**Kick-off memo: four-axis palletizing robot arm**

Packing halls that stack boxes and sacks by hand need a floor-mounted four-axis robot arm to take over the lifting. We plan 200 arms a year.

**Work**
- Payload 30 kg, gripper included, at a reach of 1835 mm from the swing axis to the tool axis.
- At 1200 mm from the swing axis, the tool face must cover heights from 200 to 1250 mm above the floor.
- Swing at least 300° in total, at 150°/s or more. Turn the load at least half a turn either way, at 300°/s or more.
- Boxes must land flat: the tool face stays level within 0.2° with full load, anywhere in the working range.

**Fit**
- Floor: four M20 anchors on a 490 mm square, already set in customers' cells. The fixed base, with its connections and the first bend of the floor cable, stays within 900 × 700 mm.
- Tool: ISO 9409-1-80-6-M8.
- Mass up to 320 kg, so that a hall's own lifting gear can place it.
- Supply: 400 V three-phase, 4.2 kW. The controller stands in its own cabinet, and one floor cable joins it to the arm.
- Grippers need compressed air up to 8 bar and a 24 V line with signals, both available close to the tool.

**Surroundings and safety**
- Indoors, in cardboard and sack dust, inside a fence.
- An emergency stop must hold the load in any position. With the drives off, a person must be able to free each axis separately from the base.
- If the control fails, no axis may run past its end unchecked.

Layout, materials, processes and suppliers are open. Please report any target that you can't meet, with its value.

## Design

**Keeping the tool level without a motor for it**

The load only has to move, lift and turn about a vertical line, so pitch needs no freedom. I can hold it with a fifth drive at the wrist or with parallelograms. A drive like the tool's own adds 2.75 kg of motor and 3.2 kg of gearhead at the far end, and a fault in it tips the load. Links hold level with the power off, but their play and bending show up as tilt. I choose links.

The elbow drive could sit at the elbow. A motor of 12 kg and a reducer of 14 kg there would cost the shoulder 26 × 9.81 × 0.75 = 191 N m at rest. I put it on the shoulder line instead, opposite the first shoulder drive. It turns a 300 mm crank, and a push rod works an equal tail on the forearm.

The lengths follow from the reach. The shoulder stands 215 mm ahead of the swing axis and the tool 160 mm ahead of the wrist, which leaves 1460 mm. Arms adding up to just that would have to lie straight, 90° between J2 (from upright) and J3 (below level). The push rod reaches its dead centre at 85.5°. So I limit the difference to 58° and take 750 and 770 mm. With J2 at 73.8° and J3 at 15.8°, reach is 375 + 720 + 741 = 1836 mm.

**What each axis must give**

Using estimated masses of 14 kg each for wrist and forearm and 10 kg for triangle and links:

- J2 at rest, arm level: (30 + 14 + 14 + 10) × 9.81 × 0.75 = 500 N m, about 540 with the arm's own weight. An 8 N m motor through 161:1 at 0.8 gives 1030; the reducer is rated 1225.
- J3: (30 + 14) × 9.81 × 0.77 = 332 N m; tail, crank and rod roughly balance the forearm. 8 × 121 × 0.8 gives 774 N m.
- J1 carries no weight in torque. Load and wrist at full reach make 44 × 1.84² = 149 kg m², so its 660 N m give 4.4 rad/s², less the arm's own share.
- J4: 2.4 × 50 × 0.75 = 90 N m, within the gearhead's 99.

J1 to J3 share one 2.5 kW motor type. J2 reaches 172°/s at 4620 rpm, above the rated 3000. At constant power it still has about 670 N m there.

The rod's lever shrinks to 300 × sin 152.5° = 139 mm at one end of the 58° limit. The rod then carries 5.6 kN at rated torque and 16.7 kN at peak.

**Turning with the cables inside**

A motor on the swing axis would be simplest, but nine lines would then have to wrap round the outside through 340°. I use a hollow cycloidal reducer, with the motor 130 mm off axis and a 34:96 gear pair, 103.8:1 in all. A tube with a 59 mm bore takes the harness, clamped at both ends of its twist.

The reducer's own bearings carry the turret. I estimate 1310 N m of tilt at full reach, against 2450 allowed and 4900 for a moment. The peaks of J2 and J3 add up to 5370, so the controller limits the two together, to keep the moment there under 4900.

**Castings, and where each metal goes**

At 200 a year the large pieces suit sand casting with machined seats; permanent dies of this size don't. Base, turret and crank are ductile iron, since they hardly load the shoulder. The base is a ribbed drum with walls about 7 mm thick. The turret's two cheeks stand 326 mm apart over their faces, and a deck and two cross walls tie them into a tub. Welded plate would put long seams beside two reducer seats that must lie within 0.08 mm of the turret's register.

Lower arm, forearm, push rod, triangle, links and wrist are A356, because the drives must lift or swing them. The lower arm is a 152 mm wide box with 6 mm walls, and 8 to 9 mm on the sides of its closed foot, which takes the swing torque sideways. Its M12 threads are 27 mm deep where the iron crank has 17.

The levelling links run beside their pivots, so their pull twists what holds them. The triangle therefore has a rib about 11 mm thick that stands 48 mm behind its bars, and its hub runs on two 6207 bearings with 67 mm between centres. Elbow and wrist have preloaded taper roller bearings; rod and links have pairs of sealed ball bearings.

Motor plates, caps and the motor seat are machined from 6061. Pins and shafts are 42CrMo4, the gears case-hardened 16MnCr5. The connector box is bent sheet with die-cut sponge gaskets.

**Stops**

Nine polyurethane buffers meet J2, J3 and their difference half a degree past the working range. For J1, a sleeved steel peg on the drum and a 28 mm pin under the turret both stand on a 212 mm radius, so they meet square on at 170.3°. At J1's peak the pin takes 1980 / 0.212 = 9.3 kN at 85 mm from its socket, 366 MPa in bending. A run-in at full speed will bend it. It is then changed through a hole in the drum.

**Lines to the wrist**

One floor cable enters a box behind the base. The J4 cable, an 8 mm air hose and the tool lead run inside both arms, clamped on each side of every joint with slack between. Air and a 24 V socket come out in the wrist's side wall. Each motor has a spring-applied brake, and four guarded buttons on the box open one brake each while held.

**Building and reaching it**

The J1 reducer, neck ring and turret go together on the bench, where a straight driver reaches the ring's twenty bolts. That unit drops on to the base and is bolted from below. Shoulder reducers enter from outside, crank and lower arm from between the cheeks, then plates and motors close them. Forearm, wrist, triangle and links follow, then the harness and the connector box. Gauge-pin holes set the encoder zeros. The service lid comes off with the encoder battery's board still plugged in.

**Check against the brief**

- Payload and reach: met by calculation, 1836 mm, with J2 and J3 at about half their rated torque at rest. Endurance is to be tested, and so is the tool's level that far out.
- Heights at 1200 mm: met over the ranges as drawn, but not yet shown for the shorter ones that level calls for. J2 at 7.8° and J3 at −20° put the tool face at 1416 mm; J2 at 60° and J3 at 77° put it at 35 mm.
- Swing: met, 340° at 172°/s. Tool: met, ±360° at 350°/s.
- Level within 0.2°: missed. I estimate 0.1 to 0.2° in the middle of the range, 0.6° at either end of J2 and 0.7° with both axes at an end. There the lower levelling link's lever falls from 242 to about 62 mm. With J3 at −20° the upper link's lever falls too, from 236 to 76 mm. The working ranges of J2 and J3 must shrink to the part where full load tilts the tool by 0.2° at most, which has to be measured and costs places close to the base, the highest ones and low ones far out. The reach needs J2 at 73.8°, where the lower link's lever is still 174 mm. That leaves about 0.6 × 62 / 174 = 0.21°, so the links must also lose play or gain stiffness until full reach passes. 1250 mm of height at 1200 mm needs only J3 at −7°, where the upper link's lever is 124 mm; the links must be made good enough to pass there too.
- Anchors: met, four 22 mm holes on a 490 mm square. Tool face: met, six M8 on an 80 mm circle with a 50 H7 register and an 8 H7 pin hole. The heads of the flange's screws reach out to 96 + 10 = 106 mm, so the flange is 112 mm wide where the standard has 100. Its front 12 mm are therefore turned to 100, and the heads lie 4 mm below that step; their counterbores leave six notches in the rim. Base: met, 590 mm wide and about 790 long with the cable's bend.
- Mass: my tally of the pieces is about 273 kg, under 320; to be weighed.
- Supply: 400 V met. The motors' ratings add up to 8.25 kW, so 4.2 kW depends on the cycle, and the controller caps their joint draw there; to be tested.
- Air and signals: met, with fittings for 10 bar and a 24 V, 2 A socket.
- Dust: lip seals, O-rings and gaskets are in place; to be tested.
- Emergency stop and release: brakes on all four axes, each with its own button, which needs the cabinet's 24 V, so that supply must stay live with the drives off. Holding is met: 12 × 161 = 1932 N m at J2 against 540, and 12 × 121 = 1452 N m at J3 against 332; J1 and J4 carry no weight. Stopping to be tested.
- Run past an end: partly missed. The front buffers hold J2 against full drive torque, but don't stop it at top speed with full load, nor after a long fall with its brake held open. The lower link would then touch a bolt of the J2 motor at about 107°. J2's shorter range gives travel for shock absorbers with solid end stops instead of those buffers, to be sized for both cases and full drive torque; their fit at the front wall is still to be checked. Nothing yet shows that the other buffers and J1's bending pin stop a run-in at full speed with full load, or that these buffers stop a fall with the brake of J2 or J3 held open. Their energy and drive torque must be worked out, and any stop that falls short enlarged, before release. Whoever presses a button stands beside the arm, which drops once J2 or J3 is freed, so a plate below the buttons says to prop or hang it first. J4 has no hard stop at all: none of the arm's own lines crosses it, but a gripper's hose could wind up. It needs a loose dog between two pegs, which still allows half a turn either way; their place beside the gearhead and their size for a run-in at full speed have to be worked out. The model below lacks the shorter ranges, the tighter or stiffer links, J2's shock absorbers and J4's stop, and can't be released without them.
- 200 a year: suits these processes; not costed.

Other weak spots: J3's peak puts an estimated 95 MPa into the forearm's tail, where cast A356 endures about 60, so peaks can't belong to every cycle. A broken tail would drop the load, so the controller holds J3 to 1000 N m in normal work: 95 × 1000 / 2310 = 41 MPa. The first lower arms and forearms are X-rayed for shrinkage. Crank and links have no guard of their own and rely on the fence.

design.py (build123d, millimetres) builds the pieces and their assembly, and ends with product, the parts list, where each made piece names the folder of its shop programs. Its other words: bodies: what moves as one, the first standing still; joins: how the copies of a body hold; joints: a tree, each at 0 in the pose drawn; loops: pins that close a linkage; couples: gears, screws, belts and cables; cables: drawn only; order: each copy with the way it comes from, and how far; show: about six seconds of the product at work; stands: false if it is held, hung or bolted down; mounted: what a wall, door or bench holds; yearly: how many are made in a year; spec: the ratings, loads, sizes and flows of such a product; drives: what moves each axis; tools: tool points with their payload; unit: two parts of one bought reducer or screw; tolerances: datums, sizes and fits that matter, by piece. Part 1 of 4:

FILE: design.py
"""Four-axis palletizing robot 30 kg at a reach of 1835 mm."""

import functools
import math

from build123d import *



def polar(radius, angle, at=(0, 0)):
    return (at[0] + radius * math.cos(math.radians(angle)), at[1] + radius * math.sin(math.radians(angle)))


def plus(a, b):
    return (a[0] + b[0], a[1] + b[1])


def xyz(at, near=0):
    return [at[0], -near, at[1]]


def swung(at, angle):
    """That place, turned anticlockwise about the origin."""
    return polar(at[1], angle + 90, polar(at[0], angle))


def ring(count, circle, start=0, at=(0, 0)):
    """Places spaced evenly on a pitch circle."""
    return [polar(circle / 2, start + 360 * k / count, at) for k in range(count)]


def triples(circle):
    """Nine places in three groups: the posts of a cycloidal reducer's carrier."""
    return [polar(circle / 2, post + step) for post in (60, 180, 300) for step in (-18, 0, 18)]


EYE = "eye"  # in an outline: a circle about that point, not a rounded corner
MID = [(0, 0)]

# ---------------------------------------------------------------- axes and links
SHOULDER = (215, 606)
LOWER_ARM, FOREARM, CRANK = 750, 770, 300
LEAN, DROOP = 1, 2.5
TAIL_ANGLE = 184.5  # of tail and crank, from the forearm's line
REAR_PIN, FRONT_PIN = (-210, 120), (184, 148)  # sides of the two levelling parallelograms; opposite sides are equal
J4_AHEAD = 160
J2_RANGE, J3_RANGE, ELBOW_RANGE = (-45, 105), (-20, 105), 58  # from upright, from level, and between the two
ELBOW = polar(LOWER_ARM, 90 - LEAN, SHOULDER)
WRIST = polar(FOREARM, -DROOP, ELBOW)
TAIL = polar(CRANK, TAIL_ANGLE)
CRANK_PIN, TAIL_PIN = (polar(CRANK, TAIL_ANGLE - DROOP, p) for p in (SHOULDER, ELBOW))
TURRET_PIN, TRIANGLE_REAR = (plus(p, REAR_PIN) for p in (SHOULDER, ELBOW))
TRIANGLE_FRONT, HORN_PIN = (plus(p, FRONT_PIN) for p in (ELBOW, WRIST))

# ---------------------------------------------------------------- shop standards
DRAFT = 1.2
SLIP = 0.03  # off a spigot or shaft that is pushed in by hand
WIDE_SLIP = 0.08  # the same on a register over 120
END_PLAY = 0.2  # between a cap and the outer rings under it
BREAK = 0.5  # lead-in on turned edges and bores, and the chamfer on cut edges that a hand meets
PITCH = {3: 0.5, 4: 0.7, 5: 0.8, 6: 1, 8: 1.25, 10: 1.5, 12: 1.75}
CLEAR = {3: 3.4, 4: 4.5, 5: 5.5, 6: 6.6, 8: 9, 10: 11, 12: 13.5}
SINK = {4: 8, 5: 10, 6: 11, 8: 14}  # counterbores for socket screws
HEAD = {3: (5.5, 2.5), 4: (7, 3), 5: (8.5, 4), 6: (10, 5), 8: (13, 6), 10: (16, 8), 12: (18, 10)}  # diameter, key
RUN_OUT, FLAT_RUN_OUT = 3, 1.6  # pitches drilled past a blind thread, with a pointed and with a flat drill
REAM_RUN_OUT = 0.5  # drilled past a reamed hole
SPOT_FACE = 4  # a spot face clears that much over its floor
POINT, JIG_POINT = 140, 118  # carbide drills, and those of the drill press
SEAL_LEAD = (1, 2.5)  # across and along: the lead-in that an O-ring or a seal's back slides over
MILLED_LEAD = (1.5, 2.6)  # the same at 30 degrees
DOWEL, DOWEL_L, DOWEL_OUT, DOWEL_HOLE = 6, 16, 6, 7  # ISO 2338, pressed into one piece; it clocks the other
DIAMOND, DIAMOND_SHANK = (DOWEL - 2 * SLIP, 4, 1.2), 5  # width, thickness and lands of the head of a pin beside a register: it gives 0.15 along the radius
GAUGE_HOLE = 12  # deep, 6 H7: with the arm upright and the forearm level, a pin through these holes gives each axis its zero
GREASE_WAY, GREASE_THREAD = 8, 14  # behind a plug M10
BUFFER, BUFFER_PAD, BUFFER_THREAD, OVERRUN = (40, 20), 2, 14, 0.5  # each is met that many degrees past the working range
BUFFER_SEAT = (BUFFER[0] - 2, 11, 17, 23)  # width and thickness of the pad under it, and of the stub round its thread
BUNDLE, CLIP_W, CLIP_LIFT, CLIP_SCREW, CLIP_FOOT = 22, 15, 13, 19, 2  # the clips on the three lines to the wrist

# ---------------------------------------------------------------- base
PLATE, PLATE_X, PLATE_T, PLATE_SKIN, PLATE_RIM = 590, -19, 23, 6, 8
ANCHORS = [(PLATE_X + x, y) for x in (-245, 245) for y in (-245, 245)]  # for M20 anchors
ANCHOR_D, ANCHOR_SEAT, ANCHOR_SEAT_Z, ANCHOR_PAD = 22, 54, 19, 76
ANCHOR_RIB, ANCHOR_RIB_Z = 24, 2  # under the plate, from the drum to each anchor
FLOOR_PINS, FLOOR_PIN = [plus(ANCHORS[0], (-26, 0)), plus(ANCHORS[3], (26, 0))], (10, 12)  # depth and size: two dowels locate it on its foundation
DRUM_D, DRUM_Z, NECK_D, NECK_Z, BASE_WALL = 492, 141, 304, 210, 6
DRUM_RIBS, DRUM_RIB = ring(12, 2, 15), (168, 240, 14, 5)  # from, to, width, height
GUSSET = [(241, 88), (241, 136), (146, 136), (146, 197), (86, 197), (86, 186), (130, 116)]
TUNNEL_X, TUNNEL_W, TUNNEL_Z, TUNNEL_END = -320, 260, 131, 12
TUNNEL_WINDOW = (210, 62)
J1_SEAT_Z, J1_BOSS_D, J1_BOSS_Z, J1_BOSS_UNDER = 207, 186, 212, 184
J1_HEAD_Z, J1_HEAD_SEAT, J1_THREAD, HARD_WASHER = 186, 21, 26, (13, 20, 2)  # the reducer is bolted from below, on hardened washers ISO 7092
J1_DOWEL, J1_GREASE, J1_PORT, J1_GREASE_RIB = polar(68, 93), (120, 10), 71, (18, 187)  # grease goes in under the reducer: angle, depth and radius of its way
J1_GAUGE_Z, J1_GAUGE_PAD = 211, (136, 160, 18, 218)  # from, to, width and top of a pad on the far side
J1_CRANKS, J1_OUT_GROOVE = ring(3, 128.6), (26, 31.4, 1.5)  # an O-ring 26 x 2 round each of the reducer's three crank bores keeps the grease from the bolts
TUBE_SEAT_D, TUBE_RECESS_D, TUBE_Z = 68, 76, 199
STOP_RADIUS = 212  # peg and pin stand on one circle, and meet square on just past 170 degrees
PEG, PEG_Z, PEG_TOP, PEG_D, PEG_SLEEVE = (-STOP_RADIUS, 0), 143, 190, 35, (34, 44)  # a steel core; a polyurethane sleeve is stretched over it
PEG_SOCKET, PEG_FLOOR, PEG_THREAD, PEG_BOSS_D = 55, 8, 20, 60  # the peg slips into a boss under the drum's roof, and a screw holds it from below
PEG_RIB, PEG_BLEND = (10, 78), 20  # width and underside of a rib across the tunnel, and its blend into the boss
PEG_HEAD_Z = PEG_Z - PEG_SOCKET - PEG_FLOOR
PIN_HOLE, PIN_HOLE_D = (0, STOP_RADIUS), 32  # a stop pin is changed through it

# ---------------------------------------------------------------- J1 drive
J1_OUT_D, J1_CASE_D, J1_FLANGE_D, J1_FLANGE, J1_HOLLOW = 168, 199, 250, (32, 54), 71  # size 100C
J1_OUT_BOLTS, J1_CASE_BOLTS, J1_GEAR_BOLTS = triples(140), ring(14, 233), ring(6, 102, 30)
J1_CARRIER_T, J1_CASE_THREAD = 68, 15.5
J1_RATIO, MODULE, PINION_TEETH, GEAR_TEETH, BACKLASH = 36.75, 2, 34, 96, 0.08
J1_MOTOR_ANGLE = 225
J1_MOTOR = polar(MODULE * (PINION_TEETH + GEAR_TEETH) / 2, J1_MOTOR_ANGLE)
GEAR_Z, GEAR_T, GEAR_WEB, GEAR_BORE = 299, 20, 10, 88
PINION_Z, PINION_T, PINION_L = 297, 24, 75
GEAR_BEARING, GEAR_BEARING_Z, GEAR_SEAT_D = (80, 100, 10), 325, 99.99  # 6816, in a seat of J7
GEAR_FLOAT, GEAR_RELIEF = 0.5, (94, 0.5)  # end play of its inner ring on the journal, and diameter and depth of a relief over that ring
GEAR_SEAT_L = GEAR_BEARING[2] + GEAR_FLOAT
TUBE_SEAL, TUBE_SEAL_Z, TUBE_HOLE = (65, 85, 10), 339, 70
SEAL_MOUTH_Z = GEAR_BEARING_Z + GEAR_SEAT_L + GEAR_RELIEF[1]
SEAL_SEAT_L = TUBE_SEAL_Z + TUBE_SEAL[2] - SEAL_MOUTH_Z
TUBE_GROOVE = (67, 16, 19.15)  # for an O-ring 66 x 2.5

# ---------------------------------------------------------------- neck ring and turret
RING_D, RING_Z, RING_WALL, RING_FLANGE_D, RING_FLANGE = 346, 204, 8, 378, (267, 277)
RING_FLOOR, RING_WEB, RING_LAND_D = (216, J1_SEAT_Z + J1_FLANGE[0]), (221, 230), 262
RING_PLUGS, RING_PLUG_Z = ring(2, 300, 90), 235  # close the holes that hold it on the mill
RING_BOLTS, RING_GROOVE = ring(20, 362, -1), (341, 349, 2.4)  # groove for an O-ring 342 x 3
RING_DOWEL, DRAIN_ANGLE, DRAIN_Z, DRAIN_BOSS = polar(181, 8), 135, 235.5, (152, 22, 246)  # from, width and top; at the floor of the gear room
DISC_D, DISC_Z, DISC_WALL, DISC_LAND_D, DISC_LAND_Z = 392, (RING_FLANGE[0], 358), 8, 344, 300
DISC_LIP_D, DISC_LIP_Z = 334, 284  # bore and top of a lip that carries the machined land well inside the neck ring's groove
CHEEK, CHEEK_T, FAR_CHEEK_T, EYE_T = 163, 10, 8, 14  # outer face, and the walls of both cheeks and of their lifting eyes
LIFT_EYE, LIFT_EYE_D, GROMMET, GROMMET_D, GROMMET_T = (366, 722), 32, (252, 430), 30, 12
NEAR_CHEEK, FAR_CHEEK = ([(5, DISC_Z[1], 2), (274, DISC_Z[1], 4), (*LIFT_EYE, 38, EYE), (*corner, 34, EYE), (5, 555, 120)] for corner in (TURRET_PIN, (5, 700)))
# A deck and two cross walls tie the cheeks into a tub; each wall runs up to the reducers' rings as two legs
DECK_Z, DECK_END, TUB_WALL, FRONT_LEAN, FRONT_OFF, REAR_X = 357, 265, 8, 16, 116, 92
FRONT_MID, FRONT_TOP, FRONT_LEG = polar(FRONT_OFF, -FRONT_LEAN, SHOULDER), -131, -51  # heights along the wall, from the shoulder's
REAR_TOP, REAR_LOW, REAR_WINDOW = 572, 470, (425, 84, 40)  # middle, width and height of the cables' window
FRONT_WALL = [(-159, -240), (159, -240), (159, 6), (132, 6), (122, FRONT_LEG), (-60, FRONT_LEG), (-60, 16), (-159, 16)]
FRONT_GAP = [(-80, FRONT_TOP, 22), (80, FRONT_TOP, 22), (80, 60, 10), (-80, 60, 10)]  # for the lower arm
REAR_GAP = [(-132, REAR_TOP, 44), (16, REAR_TOP, 12), (36, REAR_LOW, 6), (114, REAR_LOW, 30), (132, 680, 10), (-132, 680, 10)]  # for the harness and the crank
WALL_RIM, DECK_GUSSET, GUSSETS_Y = (10, 26), [(176, 362), (266, 362), (279, 412)], (-100, -22, 22, 100)  # round both gaps; over the nose and its webs
REAR_WALL = [(-159, 350), (159, 350), (159, 596), (-159, 616)]
CHEEK_RIBS = [[(5, 722), (168, 714), (168, 722), (5, 730)], [(5, 720), (102, 600), (108, 605), (11, 725)]]  # behind the levelling link's pin
CHEEK_RIB_IN, ROOT_RIB = 133, [(134, 351), (190, 351), (190, 290), (171, 290), (171, 304)]  # the second lies under the roof where each cheek begins
NOSE_WEB, NOSE_WEB_Y, NOSE_FLOOR = [(150, 269), (213, 269), (222, 359), (150, 359)], (96, 104), 8
NOSE, NOSE_W = [(180, 268), (233, 268), (249, 359), (180, 359)], 56
STOP_PIN, STOP_PIN_Z, STOP_PIN_D, STOP_SOCKET = (STOP_RADIUS, 0), 266, 28, 75
STOP_GROOVE, STOP_SCREW_Z, STOP_SCREW_L = (22, 6), 315, 20  # a set screw in a groove keeps the pin from dropping
MOTOR_PAD_D, MOTOR_PAD_Z, MOTOR_PAD_UNDER, SEAT_SPIGOT = 130, 360, 344, 90
SEAT_BOLTS, SEAT_TOP, SEAT_SQUARE_T, SEAT_SINK_Z = ring(4, 108), 22, 12, 5
SEAT_GROOVE = (119, 125.8, 1.9)  # round the seat's bolts, for an O-ring 120 x 2.5
GREASE_HOLES = [(-140, 50), (40, 120)]  # vent and level
CRANK_POST, FRONT_BUFFERS, REAR_BUFFERS, REAR_BUFFER_X = (-59, 82, 414), (-44, 0, 44), (-44, 0), 84
POST_RIB, CLIP_BOSS = (34, 10), ((18, 5), (12, 17))  # the crank's buffer stands on two crossed ribs; a clip has a seat, and a stub round its thread
CLAMP_BORE, CLAMP_BAND, CLAMP_FOOT, CLAMP_THREAD = 36, (6, 21), 2, 10  # closed on the harness at each end of its twist
CLAMP_SCREWS, THROAT_SCREWS = ([(-10, y), (10, y)] for y in (55, 29))

# ---------------------------------------------------------------- shoulder drives
SHOULDER_FACE, SHOULDER_RING_D, SHOULDER_RING_IN, SHOULDER_STEP = 165, 272, 131, 141
OUTPUT_FACE, OUTPUT_D, OUTPUT_PILOT, CARRIER_T = 105, 160, 4, 66  # size 125
CASE_D, CASE_FLANGE_D, CASE_FLANGE, CASE_RECESS_D = 186, 221, (44, 60), 222
OUTPUT_BOLTS, CASE_BOLTS = triples(130), ring(16, 204, 11.25)
OUTPUT_DOWEL, OUTPUT_PORT = polar(45, 60), 62  # grease goes in at the motor plate and out here, through the hub
J2_RATIO, J3_RATIO = 161, 121
SEATS_IN_LINE = 0.08  # both reducers' seats lie within it, from the turret's J1 land and register
PLATE_BOLTS, MOTOR_PLATE_T, MOTOR_PLATE_H, MOTOR_PLATE_ROOM, PLUG_Z, MOTOR_BOSS_D = ring(20, 238, 90), 18, 40, 26, 23, 205
PLATE_ROOM_D, MOTOR_THREAD = 160, 13  # the motor's threads end blind over the grease
MOTOR_FACE = SHOULDER_FACE + MOTOR_PLATE_H

# ---------------------------------------------------------------- servo motors
# frame, length, flange, spigot, its length, bolt circle, bolt, shaft, its length, key width, rotor, thread in the shaft's end
MAIN_MOTOR = dict(frame=144, length=249, flange=14, spigot=130, nose=8, circle=180, bolt=8, shaft=28, reach=58, key=8, rotor=72, end=(8, 22))
WRIST_MOTOR = dict(frame=80, length=148, flange=8, spigot=70, nose=3, circle=90, bolt=6, shaft=19, reach=35, key=6, rotor=40, end=(6, 16))
MOTOR_BOLTS = ring(4, MAIN_MOTOR["circle"], 45)
MOTOR_GROOVE = (134, 3.2)  # at the mouth of its register, for an O-ring 130 x 2.5
SOCKET_X, SOCKET_OUT, SOCKET_Z, SOCKET_BASE = 23, 14, 186, (76, 4)
ENCODER_PLUG, POWER_PLUG, HYBRID_PLUG = (16, 0.75, 21, 43), (17, 1, 21, 43), (23, 1, 26, 50)  # thread, pitch, outside, length: none fits another's socket
SOCKETS, J4_SOCKET = ((-SOCKET_X, ENCODER_PLUG), (SOCKET_X, POWER_PLUG)), (-17, -60, 126)

# ---------------------------------------------------------------- pivots
PIVOT_BEARING, PIVOT_SEAL, TRIANGLE_BEARING = (35, 62, 18), (47, 62, 6), (35, 72, 17)  # 32007 X, lip seal, 6207
RETAINER_SEAL = (42, 55, 7)  # closes the near elbow bearing toward the triangle
LUG, FORK, EAR = 48, 51, 80  # half widths: the forearm's lugs, and a fork inside and outside
SEAL_RING_L, SLEEVE_L, SPACER_L, PIVOT_SPIGOT, LOCKNUT = 10, 22, 50, 4, (52, 9)  # KMK 7
PIVOT_SCREWS, SHIM = ring(8, 89), (50, 62, 0.5)  # DIN 988: the far one is chosen once the locknut is tight, and sets the taper bearings
LINK_BEARING, ROD_BEARING = (20, 42, 12), (25, 52, 15)  # 6004 and 6205, sealed on both sides
LIP, GAP, CAP_T, WASHER_T = 3, 4, 10, 6  # an eye's lip, its gap to the piece that carries the pin
SEAT_FIT, PIN_PROUD = 0.012, 0.1  # m5 under the inner rings; the washer seats on the pin, which stands proud of them
LINK_SPIGOT_L, LINK_THREAD, CAP_THREAD, CAP_SINK = 10, 16, 12, 4.5
ROD_SEAT_D, ROD_SEAT_L, END_PLATE_D, END_PLATE_T, END_SCREWS = 36, 40, 66, 8, ring(6, 26)

# ---------------------------------------------------------------- lower arm: y along it, z toward the J2 motor
ARM_HALF, ARM_WALL, ARM_EDGE, ARM_THROAT = 76, 6, 12, 95
ARM_NOTCH = 66  # in the rear wall, for the forearm's heel at full reach
ARM_SHAPE = [(0, 0, 100, EYE), (112, 110, 500), (100, 370, 2500), (0, LOWER_ARM, 58, EYE), (-49, 370, 2000), (-68, 140, 250)]
ARM_WINDOW = [(27, 354, 37, EYE), (17, 503, 28.5, EYE)]
ARM_PADS = [(105, 409, 43), (96, 501, 55)]  # face, middle, length
ARM_HUB_D, ARM_THREAD, ARM_GREASE, HUB_MID = 180, 27, 120, 92
# The foot is a closed box. Its far wall is dished, so that the lines to the wrist cross the shoulder axis beside it and go in through the ramp
DISH_Z, DISH_RAMP, FOOT_WALL, FOOT_TOP, ARM_INLET, DISH_CLIP = -42, (96, 136), 8, (190, 310), (122, 64, 32), 45
BULKHEAD, BULKHEAD_HOLE, STOP_PAD = (80, 88), (0, 14, 96, 50), [(95, 84), (120, 84), (120, 165), (106, 165), (95, 140)]  # where the buffers meet the front wall
THROAT_HOLE, PAD_THREADS, PAD_WALL = (24, 40, 36), [(-14, 0), (14, 0)], 20  # middle, length and width; two M6 in each pad take the user's brackets

# ---------------------------------------------------------------- forearm: x along it
FORE_HALF, FORE_WALL, FORE_EDGE, LUG_D, LUG_TUBE_D, CABLE_GAP = 46, 6, 22, 66, 48, 52
FORE_SHAPE = [(0, 0, 58, EYE), (105, 57, 60), (430, 2, 3000), (FOREARM, 0, 47, EYE), (150, 158, 350), (-95, 133, 90), (-162, 76, 40), (-162, -19, 27), (-92, -21, 50)]
FORE_WINDOWS, FORE_WINDOW = [(261, 83), (604, 26)], (116, 43, -9.5)  # length, width, slope
ELBOW_GAP, WRIST_GAP, FORE_CLIPS = (-42, 80), FOREARM - 75, [(165, 90), (440, 38)]  # the harness's ways in and out, and its clips
HEEL_PAD = [(-150, -24), (-88, -24), (-100, -4), (-140, -4)]  # inside, where the elbow's buffer meets it
TAIL_SHAPE = [(*TAIL, 47, EYE), (-135, -18, 110), (-100, -19, 6), (-100, 90, 6)]
TAIL_HALF, TAIL_FACE, TAIL_BOSS_D, TAIL_ROOT = 16, 18, 78, 8
# Inside, the tail runs on as a tapering rib that ties the rear, upper and lower walls to the elbow's tube: its outline, and its half thickness along x
TAIL_RIB = [(-170, -60, 2), (-52, -60, 2), (-46, -22, 10), (0, -14, 2), (0, 16, 2), (-62, 62, 50), (-30, 150, 2), (-170, 150, 2)]
TAIL_RIB_HALF = [(-170, 30, 1), (-157, 30, 1), (-152, 15, 10), (-105, 4, 60), (10, 4, 1)]

# ---------------------------------------------------------------- crank and push rod
CRANK_Y, CRANK_HALF, CRANK_HUB_D, CRANK_BOSS_D, CRANK_PAD, CRANK_THREAD = 95, 12, 178, 80, 2, 17
CRANK_SHAPE = [(0, 0, 91, EYE), (-210, 68, 250), (-CRANK, 0, 46, EYE), (-215, -6, 70)]
CRANK_GAUGE, CRANK_GREASE, FOLD_AT, HEEL = 165, 0, 165, (-119, -20.3)  # where the elbow's buffers meet the crank's edge and the forearm's heel
ROD_HALF, ROD_EYE_D, ROD_SCREWS = 16, 94, ring(6, 72)
ROD_FACE = ROD_BEARING[2] + LIP
ROD_Y = TAIL_FACE + GAP + ROD_FACE
ROD_SHAPE = [(0, 0, 43, EYE), (2, 190, 600), (2, 560, 600), (0, LOWER_ARM, 45, EYE), (-59, 480, 2500), (-58, 230, 1500)]
ROD_POCKET, ROD_WEB = [(-6, 96, 24, EYE), (-9, 215, 500), (-28, 397, 19, EYE), (-47, 235, 900)], 7

# ---------------------------------------------------------------- triangle and levelling links
TRIANGLE_Y, TRIANGLE_HALF, TRIANGLE_HUB = 179, 5, (92, 186)
TRIANGLE_SHAPE = [(0, 0, 51, EYE), (FRONT_PIN[0] + 2, FRONT_PIN[1] - 6, 27, EYE), (REAR_PIN[0] + 2, REAR_PIN[1] + 2, 28, EYE)]
TRIANGLE_WINDOW = [(0, 8, 17, EYE), (118, 110, 22, EYE), (-137, 95, 18, EYE)]
TRIANGLE_WEB = [(0, 0, 58, EYE), (-68, 30, 20), (-100, 47, 3), (-104, 40, 3), (-62, 0, 3)]  # from the top of the hub to the rear bar
TRIANGLE_RIB = (11, 11, 53)  # inset, thickness and depth of the rib behind each bar, which bears the two links' offset
TRIANGLE_HUB_D, TRIANGLE_FLANGE, TRIANGLE_NECK_D, TRIANGLE_LIP_D, TRIANGLE_SCREWS = 122, 13, 90, 64, ring(6, 105, 90)
FRONT_BOSS, FRONT_DIMPLE, TRIANGLE_POST_D = (70, 192), (40, 1.5), 44
LOWER_SEAT, UPPER_SEAT, PIN_BOSS_D = 222, 124, 58  # faces that carry the links' pins
LINK_HALF, EYE_ROUND = 13, 1.5  # the round is cast on the back of each eye
LINK_FACE = LINK_BEARING[2] + LIP
LOWER_LINK_Y, UPPER_LINK_Y = LOWER_SEAT + GAP + LINK_FACE, UPPER_SEAT - GAP - LINK_FACE
HORN_SEAT = UPPER_LINK_Y - LINK_FACE - GAP
COLLAR, COLLAR_T, COLLAR_BOLT, COLLAR_SEAT = 80, 14, 32.5, 21.5
COLLAR_DOWELS = [(-12, 0), (12, 0)]  # keep the two eyes parallel
# a half link runs along x from its eye to the collar; "bow" is the shank's offset from the line of the pins
LINK_SWELL = (42, 130)  # the bowed shank is bent by its load, so it widens over this stretch to "half"; "web" is the half width in the pocket
LOWER_HALF = dict(length=LOWER_ARM / 2, bow=52, half=22, web=3, eye=68, screws=ring(4, 54, 20),
                  shape=[(0, 0, 32, EYE), (122, 33, 190), (366, 33, 4), (366, 71, 4), (85, 71, 190)],
                  pocket=[(64, 32, 19, EYE), (135, 41, 170), (318, 52, 11, EYE), (100, 63, 170)])
UPPER_HALF = dict(length=FOREARM / 2, bow=0, half=LINK_HALF, web=5, eye=82, screws=ring(4, 60, 45),
                  shape=[(20, -18, 4), (376, -18, 4), (376, 18, 4), (20, 18, 4)],
                  pocket=[(60, 0, 11, EYE), (318, 0, 11, EYE)])

# ---------------------------------------------------------------- wrist: x forward, y up
WRIST_HALF, WRIST_WALL, WRIST_BOTTOM, WRIST_PAD_Y, WRIST_PAD, PIVOT_BOSS_D = 78, 8, -133, -111, 84, 100
WRIST_STOCK = 4  # milled off the underside
WRIST_WALL_X, WRIST_WALL_Y = 234, -30  # inner face and top of the front wall
WRIST_FRONT = [(0, 0, 50, EYE), (72, WRIST_BOTTOM - WRIST_STOCK, 6), (244, WRIST_BOTTOM - WRIST_STOCK, 6), (244, -25, 30), (226, 22, 120)]
WRIST_NEAR = [*WRIST_FRONT, (*FRONT_PIN, 39, EYE), (126, 44, 90)]
WRIST_FAR = [*WRIST_FRONT[:3], (244, -10, 19), (116, -10, 24), (84, 47, 30)]  # low beside the motor, so that a hand gets round its plug
WRIST_ROOM = [(-90, -56, 5), (0, -56, 5), (60, -114, 8), (WRIST_WALL_X, -114, 8), (WRIST_WALL_X, WRIST_WALL_Y, 4), (290, WRIST_WALL_Y, 5), (290, 230, 5), (-90, 230, 5)]
# The taper bearings press the ears apart, so the rear wall and a bar tie them; a lobe joins each ear's boss to both ties
EAR_TIE, EAR_LOBES, EAR_LOBE_D = (57, 73, -8, 2), [(3, -49), (52, -3)], 28
# The link's offset pull twists the horn, so a rib runs behind it from the pin into the front wall: its outline, the horn's thickness there and its blend into the wall's top
HORN_RIB, HORN_T, HORN_BLEND = [(155, 145, 5), (202, 10, 100), (226, -60, 5), (270, -60, 5), (270, 145, 5)], 24, 12
J4_RATIO, J4_PILOT, J4_FLANGE, J4_BODY = 50, (100, 6), (132, 11), (110, 31)  # size 32
J4_CASE_BOLTS, J4_MOTOR_BOLTS, J4_OUT_BOLTS, J4_OUT_PILOT = ring(12, 121, 15), ring(4, WRIST_MOTOR["circle"], 45), ring(6, 96, 15), 60
FLANGE_T, FLANGE_SINK, TOOL_BOLTS, TOOL_PIN, TOOL_PIN_HOLE, TOOL_DEPTH = 32, 22, ring(6, 80, 30), [(40, 0)], (10, 8), 16  # ISO 9409-1-80-6-M8
J4_DOWEL, J4_GAUGE = polar(48, 45), (-76, 0)  # a gauge on the tool flange has its pin in the second
J4_CASE_GROOVE, J4_MOTOR_GROOVE = (103, 108.4, 1.5), (73, 77.2, 1.15)  # for O-rings 103 x 2 and 73 x 1.5
WRIST_SHELF, WRIST_CLIP, WRIST_CLIP_TURN = (68, 100, -8, 2, -2), (77, -22), 50  # on the far wall, for the last clip, whose mouth looks into the forearm's gap
TOOL_OUTLETS, PANEL_D, PANEL_HOLE = [(190, -32), (190, -68)], 16, 16.5  # air and tool socket in the far wall
TOOL = (WRIST[0] + J4_AHEAD, WRIST[1] + WRIST_BOTTOM - J4_BODY[1] - FLANGE_T)

# ---------------------------------------------------------------- connector box: x out from the tunnel, y up, z along it
BOX_D, BOX_H, BOX_L, SHEET, BOX_Z = 87, 110, 256, 2, 76
BOX_GAP, BOX_LIP, TUNNEL_GASKET = 4, 10, (6, 10)  # its posts hold it that far off the tunnel, on a sponge gasket of that thickness and width
BOX_MID = (BOX_GAP + BOX_D) / 2
FRAME_T, FRAME_PLAY, FRAME_WINDOW = 5, 0.2, (70, 80, 3)  # a frame is welded into each end; the battery board passes its window
LID_GASKET, LID_ROOM = 3, 2  # sponge; each lid squeezes it to the second size, and seats on the box's rim
LID_SCREWS = [(BOX_MID + x, y) for x in (-33.5, 33.5) for y in (-47, 47)]
BOX_POSTS = [(y, z) for y in (-95, 95) for z in (-39, 39)]
INLET_SEAL, INLET_ROOM = 1.5, 1.2  # the connector's flat seal, free and squeezed
INLET, INLET_D, INLET_BODY = (30, 14), 31, (104, 50, 30)
INLET_THREADS = [(y, z) for y in (-44, 44) for z in (-17, 17)]
INLET_SCREWS = [plus(INLET, at) for at in INLET_THREADS]
HARNESS_PLUG, TUNNEL_CLAMP = (96, 42, 32), (-60, 46)  # the clamp is on the rib under the stop peg
BUTTONS, AIR_INLET = [(y, z) for z in (30, -2) for y in (-42, -74)], (5, -32)  # the brake releases of J1 to J4
SIGN, SIGN_AT = (70, 30, 1), (-51, -33)  # the warning below them
BASE_EARTH, BOX_EARTH, LUG_T, LUG_L = (50, 38), (-55, -30), 1, 16  # a screw in the tunnel's face and a stud in the box
BOARD_PLUG_Y, CELL_PEGS = 26, [(-23.2, 28), (23.2, 16)]  # the harness's plug, and the cell holder's pegs
CHANNELS, BUTTON_PLUG_Y = (-19.5, -6.5, 6.5, 19.5), -9  # the buttons' plugs
BOARD, BOARD_T, BOARD_LIFT, BOARD_HOLES = (76, 68), 1.6, 8, [(x, y) for x in (-33.5, 33.5) for y in (-29.5, 29.5)]

# ---------------------------------------------------------------- faced bosses
# Each is its diameter at the foot, the foot's height and that of its machined face.
PEG_PAD, STOP_BOSS, MOTOR_PAD = (48, DRUM_Z - 8, PEG_Z), (STOP_PIN_D + 14, DISC_Z[0] + 6, STOP_PIN_Z), (MOTOR_PAD_D, DISC_Z[1] - 10, MOTOR_PAD_Z)
SHOULDER_BOSS, TURRET_PIN_BOSS = (SHOULDER_RING_D - 4, CHEEK - 1, SHOULDER_FACE), (PIN_BOSS_D + 2, CHEEK - 1, LOWER_SEAT)
ARM_HUB, ARM_EAR = (ARM_HUB_D, ARM_HALF - 10, OUTPUT_FACE + OUTPUT_PILOT), (PIVOT_BOSS_D + 2, ARM_HALF - 10, EAR)
FORE_LUG, TAIL_BOSSES = (LUG_D, FORE_HALF - 10, LUG), ((TAIL_BOSS_D, 0, ROD_SEAT_L - TAIL_FACE), (TAIL_BOSS_D, 0, -TAIL_FACE))
ROD_EYE, TRIANGLE_BOSS = (ROD_EYE_D, 0, ROD_FACE), (TRIANGLE_HUB_D, 0, TRIANGLE_HUB[1] - TRIANGLE_Y)
REAR_POST, FRONT_POST = (PIN_BOSS_D - 6, 0, LOWER_SEAT - TRIANGLE_Y), (TRIANGLE_POST_D, 0, UPPER_SEAT - TRIANGLE_Y)

# ---------------------------------------------------------------- turned pieces
# Each is its first z, then its outside and its inside as steps (diameter, up to z). z = 0 is the face that it seats on.
# A step that a seal slides on to also names the lead-ins at its start and its end.
CAP_ROOM = 54
STOP_PEG_STEPS = (-PEG_SOCKET, [(PEG_D - SLIP, PEG_TOP - PEG_Z)], [])
STOP_PIN_STEPS = (-STOP_SOCKET, [(STOP_PIN_D - SLIP, 93)], [])  # it bends in a crash, and is then changed
TUBE_STEPS = (J1_BOSS_UNDER - TUBE_Z, [(TUBE_SEAT_D + 0.08, 0), (74, 7), (J1_HOLLOW - 0.2, 30), (TUBE_SEAL[0], 158, None, (1.8, 5))], [(59, 158)])
PINION_STEPS = (0, [(MODULE * (PINION_TEETH + 2), PINION_T), (44, PINION_L)], [(MAIN_MOTOR["shaft"], PINION_L)])
GEAR_STEPS = (0, [(MODULE * (GEAR_TEETH + 2), GEAR_T)], [(GEAR_BORE, GEAR_WEB), (172, GEAR_T)])
MOTOR_RECESS = MAIN_MOTOR["nose"] + 0.5
MOTOR_PLATE_STEPS = (0, [(275, MOTOR_PLATE_T), (MOTOR_BOSS_D, MOTOR_PLATE_H)],
                     [(CASE_RECESS_D, 9), (CASE_D, MOTOR_PLATE_T, SEAL_LEAD, None), (PLATE_ROOM_D, MOTOR_PLATE_ROOM), (60, MOTOR_PLATE_H - MOTOR_RECESS),
                      (MAIN_MOTOR["spigot"], MOTOR_PLATE_H - MOTOR_GROOVE[1]), (MOTOR_GROOVE[0], MOTOR_PLATE_H)])
PIVOT_END = LUG + SEAL_RING_L + PIVOT_BEARING[2]
ELBOW_END = PIVOT_END + SLEEVE_L + SPACER_L + 2 * TRIANGLE_BEARING[2]
SHAFT_HEAD, SHAFT_THREAD = (44, 5), 10
WRENCH_HOLES, WRENCH_HOLE = ring(2, 22), (5, 6)  # a pin wrench holds the shaft while its nut is tightened


def shaft_steps(end):
    return (-PIVOT_END - SHAFT_HEAD[1], [(SHAFT_HEAD[0], -PIVOT_END), (PIVOT_BEARING[0] - 0.01, end + SHAFT_THREAD)], [])


def shaft_relief(end):
    """Where the M35 x 1.5 thread runs out, between the last bearing and the nut."""
    return (32.6, end - 1.5, end + 1.5)


def lip_bore(bearing):
    """Inside the lip or spigot that keeps a bearing's outer ring."""
    return bearing[1] - 6


def cap_steps(bearing, d):
    """A flat cap, whose spigot keeps the outer rings in an eye."""
    return (END_PLAY - LIP, [(bearing[1] - 2 * SLIP, 0), (d, CAP_T)], [(lip_bore(bearing), 5), (0, CAP_T)])


SEAL_RING_STEPS = (0, [(PIVOT_SEAL[0], SEAL_RING_L, (1.75, 4), None)], [(PIVOT_BEARING[0] + SLIP, SEAL_RING_L)])
SLEEVE_STEPS = (0, [(RETAINER_SEAL[0], SLEEVE_L, SEAL_LEAD, SEAL_LEAD)], [(PIVOT_BEARING[0] + SLIP, SLEEVE_L)])
SPACER_STEPS = (0, [(TRIANGLE_BEARING[1] - 0.1, SPACER_L)], [(TRIANGLE_LIP_D, SPACER_L)])  # between the outer rings of the triangle's bearings
INNER_SPACER_STEPS = (0, [(RETAINER_SEAL[0], SPACER_L)], [(PIVOT_BEARING[0] + 0.1, SPACER_L)])  # and between the inner rings
PIVOT_PILOT = (PIVOT_BEARING[1] - 2 * SLIP, 0)
PIVOT_CAP_T, TRIANGLE_CAP_T = 7, 12
PIVOT_CAP_STEPS = (SHIM[2] - PIVOT_SPIGOT, [PIVOT_PILOT, (98, PIVOT_CAP_T), (80, 19)], [(CAP_ROOM, 13), (0, 19)])
RETAINER_STEPS = (SHIM[2] - PIVOT_SPIGOT, [PIVOT_PILOT, (100, CAP_T)], [(RETAINER_SEAL[1], RETAINER_SEAL[2]), (48, CAP_T)])
TRIANGLE_CAP_STEPS = (END_PLAY - PIVOT_SPIGOT, [(TRIANGLE_BEARING[1] - 2 * SLIP, 0), (117, TRIANGLE_CAP_T)], [(TRIANGLE_LIP_D, 8), (0, TRIANGLE_CAP_T)])
LOWER_CAP_STEPS, UPPER_CAP_STEPS, ROD_CAP_STEPS = cap_steps(LINK_BEARING, 67), cap_steps(LINK_BEARING, 80), cap_steps(ROD_BEARING, 90)
LINK_PIN_L, ROD_PIN_L = (GAP + LIP + 2 * b[2] + PIN_PROUD for b in (LINK_BEARING, ROD_BEARING))
LINK_PIN_STEPS = (-LINK_SPIGOT_L + 0.5, [(LINK_BEARING[0] - 0.01, 0), (27, GAP + LIP), (LINK_BEARING[0] + SEAT_FIT, LINK_PIN_L)], [(CLEAR[8], LINK_PIN_L)])
ROD_PIN_STEPS = (-ROD_SEAT_L + 0.5, [(ROD_SEAT_D - 0.01, 0), (44, 3), (32, GAP + LIP), (ROD_BEARING[0] + SEAT_FIT, ROD_PIN_L)], [])
ROD_PIN_THREAD = 22
END_PLATE_STEPS = (0, [(END_PLATE_D, END_PLATE_T)], [])
PINION_WASHER_T = 10  # it spans the pinion's bore
LINK_WASHER_STEPS, END_WASHER_STEPS, PINION_WASHER_STEPS = ((0, [(d, t)], [(CLEAR[8], t)]) for d, t in ((27, WASHER_T), (33, WASHER_T), (39, PINION_WASHER_T)))
GENERATOR_WASHER_STEPS = (0, [(28, WASHER_T)], [(CLEAR[6], WASHER_T)])  # clamps the wave generator on the motor's shaft
COUNTERSINK = {6: 13.5, 8: 17.9}  # ISO 10642
FLANGE_STEPS = (0, [(112, FLANGE_T - 12), (100, FLANGE_T)], [(J4_OUT_PILOT, 5), (44, FLANGE_T - 7), (50, FLANGE_T)])


# ================================================================ features
def level(z, way=1):
    """The sketch plane at height z, looking up (way 1) or down; its x is the piece's, so seen from below y is mirrored."""
    return Plane((0, 0, z), (1, 0, 0), (0, 0, way))


def flank(distance, way=1):
    """The upright sketch plane at that distance toward the near side, with the piece's x and z."""
    return Plane((0, -distance, 0), (1, 0, 0), (0, -way, 0))


def facing(at, angle, near=0):
    """The plane through a place of the side view that looks along that angle; its x runs to the far side."""
    return Plane(xyz(at, near), (0, 1, 0), xyz(polar(1, angle)))


def edgewise(at, angle, z=0):
    """The upright plane through a place that looks along that angle; its x is the piece's z."""
    return Plane((*at, z), (0, 0, 1), (*polar(1, angle), 0))


def mirrored(places):
    return [(x, -y) for x, y in places]


def wheels(stops):
    """An outline as arcs (x, y, signed radius, outward angle in, outward angle out); straight lines join them."""
    def outward(a, b):
        ra, rb = (s[2] if EYE in s else 0 for s in (a, b))
        return math.degrees(math.atan2(b[1] - a[1], b[0] - a[0]) - math.acos((ra - rb) / math.dist(a[:2], b[:2])))

    arcs = []
    for before, stop, after in zip(stops[-1:] + stops[:-1], stops, stops[1:] + stops[:1]):
        start, turn = outward(before, stop), (outward(stop, after) - outward(before, stop)) % 360
        if EYE in stop:
            arcs.append((*stop[:3], start, start + turn))
        else:
            turn -= 360 * (turn > 180)
            radius = math.copysign(stop[2], turn)
            arcs.append((*polar(-radius / math.cos(math.radians(turn / 2)), start + turn / 2, stop), radius, start, start + turn))
    return arcs


def outline(stops, inset=0):
    """The face inside an anticlockwise run of rounded corners (x, y, radius) and eyes."""
    arcs = [[polar(r - inset, angle, (x, y)) for angle in (a, (a + b) / 2, b)] for x, y, r, a, b in wheels(stops)]
    edges = []
    for arc, after in zip(arcs, arcs[1:] + arcs[:1]):
        edges += [Edge.make_three_point_arc(*arc), Edge.make_line(arc[2], after[0])]
    return Face(Wire(edges))


def rectangle(x0, x1, y0, y1, radius):
    return [(x0, y0, radius), (x1, y0, radius), (x1, y1, radius), (x0, y1, radius)]


def within(shape, by, radius):
    """The rectangle that lies that far inside another."""
    (x0, y0, _), _, (x1, y1, _), _ = shape
    return rectangle(x0 + by, x1 - by, y0 + by, y1 - by, radius)


def polygon(corners):
    return Face(Wire.make_polygon(corners))


def slab(stops, below, above, edge, inset=0):
    """A cast body: widest at the parting z = 0, drafted both ways, with rounded edges."""
    with BuildPart() as body:
        for height, way in ((above, 1), (below, -1)):
            if height:
                face = outline(stops, inset)
                extrude(face if way * face.normal_at().Z > 0 else -face, height, taper=DRAFT)
        ends = body.faces().filter_by(Plane.XY).sort_by(Axis.Z)
        if edge:
            fillet([e for height, end in ((below, ends[0]), (above, ends[-1])) if height for e in end.edges()], edge)
    return body.part


def tapered(stops, z0, z1, angle):
    """An outline at z0 that narrows by that angle toward z1."""
    inset = abs(z1 - z0) * math.tan(math.radians(angle))
    return Solid.make_loft([(Pos(0, 0, z) * outline(stops, by)).outer_wire() for z, by in ((z0, 0), (z1, inset))], ruled=True)


def lathe_face(corners):
    """A half section for revolve, from corners (radius, z) or (radius, z, rounding)."""
    with BuildSketch(Plane.XZ) as section:
        Polygon(*[c[:2] for c in corners], align=None)
        for r, z, radius in (c for c in corners if len(c) > 2):
            fillet(section.vertices().sort_by_distance((r, z, 0))[0], radius)
    return section.sketch


def boss(at, d, foot, top, plane=Plane.XY, mode=Mode.ADD):
    """A round cast boss, d across at its foot and drafted toward its top."""
    height = abs(top - foot)
    with Locations(plane * Location((*at, foot), (0 if top > foot else 180, 0, 0))):
        Cone(d / 2, d / 2 - height * math.tan(math.radians(DRAFT)), height, align=(Align.CENTER, Align.CENTER, Align.MIN), mode=mode)


def faced_boss(at, sizes, stock, way=1, plane=Plane.XY):
    d, foot, top = sizes
    boss(at, d, way * foot, way * (top + math.copysign(stock, top - foot)), plane)


def boss_rim(d, foot, top):
    """How far across a drafted boss is at its face."""
    return d - 2 * abs(top - foot) * math.tan(math.radians(DRAFT))


def round_edges(piece, face, places, *diameters):
    """The edges of these diameters about each place on a face."""
    centres = [face.from_local_coords((*at, 0)) for at in places]
    circles = piece.edges().filter_by(GeomType.CIRCLE).filter_by(lambda e: any(abs(2 * e.radius - d) < 0.01 for d in diameters))
    return circles.filter_by(lambda e: any((e.arc_center - centre).length < 0.01 for centre in centres))


def break_edges(piece, face, places, *diameters):
    chamfer(round_edges(piece, face, places, *diameters), BREAK)


def rod(d, z0, z1, places=MID, mode=Mode.ADD):
    with Locations(*[(x, y, (z0 + z1) / 2) for x, y in places]):
        Cylinder(d / 2, abs(z1 - z0), mode=mode)


def block(x0, x1, y0, y1, z0, z1, mode=Mode.ADD):
    with Locations(((x0 + x1) / 2, (y0 + y1) / 2, (z0 + z1) / 2)):
        Box(abs(x1 - x0), abs(y1 - y0), abs(z1 - z0), mode=mode)


def sink(face, places, corners):
    """Cuts holes of one half section (radius, depth) into a face."""
    with BuildPart(mode=Mode.PRIVATE) as tool:
        revolve(lathe_face([(0, 0), *[(r, -depth) for r, depth in corners]]), Axis.Z)
    with Locations(*[face * Pos(*p) for p in places]):
        add(tool.part, mode=Mode.SUBTRACT)


def hole(face, places, d, depth):
    sink(face, places, [(d / 2, 0), (d / 2, depth), (0, depth)])


def seat(face, places, d, depth, lead=(BREAK, BREAK)):
    """A bored seat, H7, with its lead-in."""
    sink(face, places, [(d / 2 + lead[0], 0), (d / 2, lead[1]), (d / 2, depth), (0, depth)])


def tap_drill(size):
    return round(size - PITCH[size] + 0.01, 1)


def drilled(face, places, d, depth):
    sink(face, places, [(d / 2, 0), (d / 2, depth), (0, depth + d / 2 / math.tan(math.radians(JIG_POINT / 2)))])


def tapped(face, places, size, depth):
    """A blind thread, with the drilled run-out under it."""
    core, floor = tap_drill(size) / 2, depth + RUN_OUT * PITCH[size]
    sink(face, places, [(size / 2, 0), (size / 2, depth), (core, depth), (core, floor), (0, floor + core / math.tan(math.radians(POINT / 2)))])


def tapped_flat(face, places, size, depth):
    """A blind thread with a flat floor, where grease stands over it and little wall is under it."""
    core, floor = tap_drill(size) / 2, depth + FLAT_RUN_OUT * PITCH[size]
    sink(face, places, [(size / 2, 0), (size / 2, depth), (core, depth), (core, floor), (0, floor)])


def reamed(face, places, depth, d=DOWEL, point=POINT):
    """A blind hole to H7, with the drilled run-out under it."""
    core = d / 2 - 0.1
    sink(face, places, [(d / 2, 0), (d / 2, depth), (core, depth), (core, depth + REAM_RUN_OUT), (0, depth + REAM_RUN_OUT + core / math.tan(math.radians(point / 2)))])


def buffer_boss(face):
    """Little thicker than the wall that it stands on, so that both freeze together."""
    pad, thick, stub, depth = BUFFER_SEAT
    add(face * revolve(lathe_face([(0, -depth), (stub / 2, -depth, 3), (stub / 2, -thick, 3), (pad / 2, -thick), (pad / 2, 0), (0, 0)]), Axis.Z, mode=Mode.PRIVATE))


def buffer_thread(face):
    tapped(face, MID, 8, BUFFER_THREAD)


def hub_rim(face, angle, hub, drop):
    return Plane(face.location * edgewise(polar(hub / 2, angle), angle, -drop).location)

def grease_way(face, angle, hub, drop, port=OUTPUT_PORT):
    """From a reducer's output face into the hub, and out to a plug in its rim."""
    rim = hub_rim(face, angle, hub, drop)
    drilled(face, [polar(port, angle)], GREASE_WAY, drop)
    drilled(rim, MID, tap_drill(10), hub / 2 - port + GREASE_WAY / 2)
    hole(rim, MID, 10, GREASE_THREAD)


def face_groove(face, inner, outer, depth):
    with BuildSketch(face, mode=Mode.PRIVATE) as gland:
        Circle(outer / 2)
        Circle(inner / 2, mode=Mode.SUBTRACT)
    extrude(face * gland.sketch_local, depth, dir=-face.z_dir, mode=Mode.SUBTRACT)


def counterbored(face, places, size, head, depth):
    sink(face, places, [(SINK[size] / 2, 0), (SINK[size] / 2, head), (CLEAR[size] / 2, head), (CLEAR[size] / 2, depth), (0, depth)])


def contour(start, steps, way):
    """The corners (radius, z) of an outside (way 1) or a bore (way -1), with a lead-in on each edge that stands out."""
    corners, z = [], start
    for k, (d, end, *leads) in enumerate(steps):
        r, (first, last) = d / 2, (lead or (BREAK, BREAK) for lead in leads or (None, None))
        proud = [d > 0 and (j in (-1, len(steps)) or way * (d - steps[j][0]) > 2 * BREAK) for j in (k - 1, k + 1)]
        corners += [(r - way * first[0], z), (r, z + first[1])] if proud[0] else [(r, z)]
        corners += [(r, end - last[1]), (r - way * last[0], end)] if proud[1] else [(r, end)]
        z = end
    return corners


def half_section(start, outside, inside):
    bore = contour(start, inside or [(0, outside[-1][1])], -1)
    corners = contour(start, outside, 1) + bore[::-1]
    return lathe_face(corners)


def groove(root, z0, z1):
    revolve(lathe_face([(root / 2, z0), (root / 2 + 10, z0), (root / 2 + 10, z1), (root / 2, z1)]), Axis.Z, mode=Mode.SUBTRACT)


def gear_outline(teeth):
    """Involute teeth of 20 degrees, the first on +x; the turned blank gives their tips."""
    pitch = MODULE * teeth / 2
    base, root, tip = pitch * math.cos(math.radians(20)), pitch - 1.25 * MODULE, pitch + 1.1 * MODULE

    def half_tooth(r):
        roll = math.acos(min(base / r, 1))
        return math.degrees((math.pi * MODULE / 2 - BACKLASH) / (2 * pitch) + math.tan(math.radians(20)) - math.radians(20) - math.tan(roll) + roll)

    radii, edges = [root + (tip - root) * k / 4 for k in range(5)], []
    for k in range(teeth):
        middle, step = 360 * k / teeth, 360 / teeth
        up, down = [polar(r, middle - half_tooth(r)) for r in radii], [polar(r, middle + half_tooth(r)) for r in radii[::-1]]
        edges += [Edge.make_spline([Vector(p) for p in up]), Edge.make_three_point_arc(up[-1], polar(tip, middle), down[0]), Edge.make_spline([Vector(p) for p in down]),
                  Edge.make_three_point_arc(down[-1], polar(root, middle + step / 2), polar(root, middle + step - half_tooth(root)))]
    return Face(Wire(edges))


def keyway_top(motor):
    """From the axis to the roof of a hub's keyway, DIN 6885."""
    return motor["shaft"] / 2 + {8: 3.3, 6: 2.8}[motor["key"]]


# ================================================================ castings
# A skin is a casting's outside and a room what its core leaves hollow; "stock" is what the foundry adds on machined faces.
PLATE_SHAPE = rectangle(PLATE_X - PLATE / 2, PLATE_X + PLATE / 2, -PLATE / 2, PLATE / 2, 32)
TUNNEL_FOOT = TUNNEL_W / 2 + 2


@functools.cache
def base_skin(stock=0):
    half = PLATE / 2
    with BuildPart() as skin:
        add(slab(PLATE_SHAPE, 0, PLATE_T, 4))
        if stock:
            extrude(outline(PLATE_SHAPE), stock, dir=(0, 0, -1))
        drum, neck, lean = DRUM_D / 2, NECK_D / 2, math.tan(math.radians(DRAFT))
        revolve(lathe_face([(0, 1), (drum + 8, 1), (drum + 8, PLATE_T), (drum + 1, PLATE_T, 4), (drum + 1 - (DRUM_Z - PLATE_T) * lean, DRUM_Z, 5), (neck, DRUM_Z, 10),
                            (neck - (NECK_Z - DRUM_Z) * lean, NECK_Z, 5), (0, NECK_Z)]), Axis.Z)
        add(slab(rectangle(TUNNEL_X - 20, -120, -TUNNEL_FOOT, TUNNEL_FOOT, 8), 0, TUNNEL_Z, 4))
        block(TUNNEL_X - 30, TUNNEL_X, -half, half, -1, NECK_Z, Mode.SUBTRACT)
        inner, outer, width, height = DRUM_RIB
        with Locations((0, 0, DRUM_Z - 1)), PolarLocations(0, len(DRUM_RIBS), 15):
            add(slab(rectangle(inner, outer, -width / 2, width / 2, 4), 0, height + 1, 2))
        boss((0, 0), J1_BOSS_D, NECK_Z - 1, J1_BOSS_Z)
        faced_boss(PEG, PEG_PAD, stock)
        inner, outer, width, top = J1_GAUGE_PAD
        with Locations((0, 0, DRUM_Z - 1)):
            add(slab(rectangle(-width / 2 - 1, width / 2 + 1, inner, outer, 4), 0, top - DRUM_Z + 1, 2))
    return skin.part


@functools.cache
def base_room():
    half, drum, neck, w = PLATE / 2 - PLATE_RIM, DRUM_D / 2 - BASE_WALL - 1, NECK_D / 2 - BASE_WALL - 1, TUNNEL_W / 2 - BASE_WALL
    with BuildPart() as room:
        # the plate is a tray, solid only under the anchors and the walls
        with BuildSketch(level(-10)):
            add(outline(rectangle(PLATE_X - half, PLATE_X + half, -half, half, 24)))
            Circle(DRUM_D / 2 + 2, mode=Mode.SUBTRACT)
            with Locations((TUNNEL_X, 0)):
                Rectangle(400, TUNNEL_W + 6, mode=Mode.SUBTRACT)
            with Locations(*[(x + math.copysign(10, x), y + math.copysign(10, y)) for x, y in ANCHORS]):
                RectangleRounded(ANCHOR_PAD + 12, ANCHOR_PAD + 12, 28, mode=Mode.SUBTRACT)
        extrude(amount=10 + PLATE_T - PLATE_SKIN)
        with BuildSketch(level(ANCHOR_RIB_Z)):
            for x, y in ANCHORS:
                with Locations((x / 2, y / 2)):
                    Rectangle(math.hypot(x, y), ANCHOR_RIB, rotation=math.degrees(math.atan2(y, x)))
        extrude(amount=PLATE_T, mode=Mode.SUBTRACT)
        revolve(lathe_face([(0, -10), (drum + 1, -10), (drum - 1, DRUM_Z - BASE_WALL, 6), (neck, DRUM_Z - BASE_WALL, 12), (neck - 1, NECK_Z - 14, 6),
                            (J1_BOSS_D / 2 + 2, NECK_Z - 14, 6), (J1_OUT_D / 2, J1_BOSS_UNDER, 5), (0, J1_BOSS_UNDER)]), Axis.Z)
        with Locations((0, 0, -10)):
            add(slab(rectangle(TUNNEL_X + TUNNEL_END, -150, -w - 1, w + 1, 10), 0, 10 + TUNNEL_Z - BASE_WALL, 5))
        with BuildSketch(Plane.YZ.offset(TUNNEL_X - 10)), Locations((0, BOX_Z)):
            RectangleRounded(*TUNNEL_WINDOW, 15)
        extrude(amount=40)
        for k in range(6):
            extrude(Plane.XZ.rotated((0, 0, 45 + 60 * k)) * polygon(GUSSET), BASE_WALL / 2, both=True, mode=Mode.SUBTRACT)
        with BuildSketch(level(PEG_RIB[1])) as rib, Locations(PEG):
            Circle(PEG_BOSS_D / 2)
            Rectangle(PEG_RIB[0], TUNNEL_W)
            fillet([v for v in rib.vertices() if abs(v.Y) < PEG_BOSS_D / 2 and abs(v.X - PEG[0]) < PEG_RIB[0]], PEG_BLEND)
        extrude(amount=DRUM_Z - PEG_RIB[1], mode=Mode.SUBTRACT)
        with BuildSketch(level(J1_GREASE_RIB[1])), PolarLocations((J1_OUT_D + NECK_D) / 4 - 4, 1, J1_GREASE[0]):
            Rectangle((NECK_D - J1_OUT_D) / 2, J1_GREASE_RIB[0])
        extrude(amount=NECK_Z - J1_GREASE_RIB[1], mode=Mode.SUBTRACT)
    return room.part


def make_base():
    with BuildPart() as base:
        add(base_skin())
        add(base_room(), mode=Mode.SUBTRACT)
        seat(level(J1_BOSS_Z), MID, J1_OUT_D, J1_BOSS_Z - J1_SEAT_Z)
        hole(level(J1_SEAT_Z), MID, TUBE_RECESS_D, J1_SEAT_Z - TUBE_Z)
        seat(level(TUBE_Z), MID, TUBE_SEAT_D, TUBE_Z - J1_BOSS_UNDER)
        hole(level(J1_SEAT_Z), J1_OUT_BOLTS, CLEAR[12], J1_SEAT_Z - J1_BOSS_UNDER)
        hole(level(J1_HEAD_Z), J1_OUT_BOLTS, J1_HEAD_SEAT, SPOT_FACE)
        reamed(level(J1_SEAT_Z), [J1_DOWEL], DOWEL_HOLE)
        grease_way(*J1_INLET, J1_PORT)
        reamed(J1_GAUGES[0], MID, GAUGE_HOLE, point=JIG_POINT)
        for at in J1_CRANKS:
            face_groove(level(J1_SEAT_Z).shift_origin((*at, J1_SEAT_Z)), *J1_OUT_GROOVE)
        seat(level(PEG_Z), [PEG], PEG_D, PEG_SOCKET)
        hole(level(PEG_Z - PEG_SOCKET), [PEG], CLEAR[8], PEG_FLOOR)
        hole(level(PEG_HEAD_Z), [PEG], J1_HEAD_SEAT, SPOT_FACE)
        seat(level(DRUM_Z), [PIN_HOLE], PIN_HOLE_D, BASE_WALL)
        reamed(level(0, -1), mirrored(FLOOR_PINS), *FLOOR_PIN, JIG_POINT)
        hole(level(PLATE_T), ANCHORS, ANCHOR_SEAT, PLATE_T - ANCHOR_SEAT_Z)
        hole(level(PLATE_T), ANCHORS, ANCHOR_D, PLATE_T)
        hole(TUNNEL_FACE, TUNNEL_THREADS, 5, TUNNEL_END + 5)
        hole(RIB_FACE, CLAMP_SCREWS, 5, PEG_RIB[0])
        chamfer(base.faces().filter_by(Plane.XY).group_by(Axis.Z)[0].sort_by(SortBy.AREA)[-1].outer_wire().edges(), BREAK)
        break_edges(base, level(PLATE_T), ANCHORS, ANCHOR_SEAT)
        break_edges(base, level(ANCHOR_SEAT_Z), ANCHORS, ANCHOR_D)
        break_edges(base, level(PEG_Z), [PEG], boss_rim(*PEG_PAD))
    return base.part


TUNNEL_FACE = Plane((TUNNEL_X, 0, BOX_Z), (0, 1, 0), (-1, 0, 0))
TUNNEL_THREADS = [*BOX_POSTS, BASE_EARTH]
RIB_FACE = Plane((PEG[0] - PEG_RIB[0] / 2, *TUNNEL_CLAMP), (0, -1, 0), (-1, 0, 0))
J1_INLET = (level(J1_SEAT_Z), J1_GREASE[0], NECK_D, J1_GREASE[1])
J1_GAUGES = [edgewise((0, r), 90, J1_GAUGE_Z) for r in (J1_GAUGE_PAD[1], RING_D / 2)]
DRAIN = edgewise(polar(RING_D / 2, DRAIN_ANGLE), DRAIN_ANGLE, DRAIN_Z)


def neck_ring_section(stock=0):
    outer, inner, lean = RING_D / 2, RING_D / 2 - RING_WALL, math.tan(math.radians(DRAFT))
    low, top, bore, rim = RING_FLANGE[0] - stock, RING_FLANGE[1] + stock, J1_CASE_D / 2 - stock, RING_FLANGE_D / 2 - WIDE_SLIP + stock
    flange = [(outer, low), (rim - 0.3 * bool(stock), low), (rim, top)] if stock else [(outer, low), (rim - BREAK, low), (rim, low + BREAK), (rim, top - BREAK), (rim - BREAK, top)]
    return lathe_face([(inner - 2, RING_Z, 2), (outer - 63 * lean, RING_Z, 4), *flange, (inner + 1, top), (inner - 0.5, RING_WEB[1], 5), (RING_LAND_D / 2 + 6, RING_WEB[1], 5),
                       (RING_LAND_D / 2, RING_FLOOR[1]), *([(RING_LAND_D / 2 - 1, RING_FLOOR[1] + stock)] if stock else []),
                       (bore, RING_FLOOR[1] + stock), (bore, RING_FLOOR[0]), (RING_LAND_D / 2 - 4, RING_FLOOR[0], 3), (RING_LAND_D / 2, RING_WEB[0], 3), (inner - 3, RING_WEB[0], 4)])


def neck_ring_body(stock=0):
    with BuildPart() as body:
        revolve(neck_ring_section(stock), Axis.Z)
        for at in RING_PLUGS:
            boss(at, 22, RING_WEB[1] - 1, RING_PLUG_Z)
        inner, width, top = DRAIN_BOSS
        with Locations(Location((0, 0, RING_WEB[1] - 1), (0, 0, DRAIN_ANGLE))):
            add(slab(rectangle(inner, RING_D / 2 - 4, -width / 2, width / 2, 2), 0, top - RING_WEB[1] + 1, 0))
    return body.part
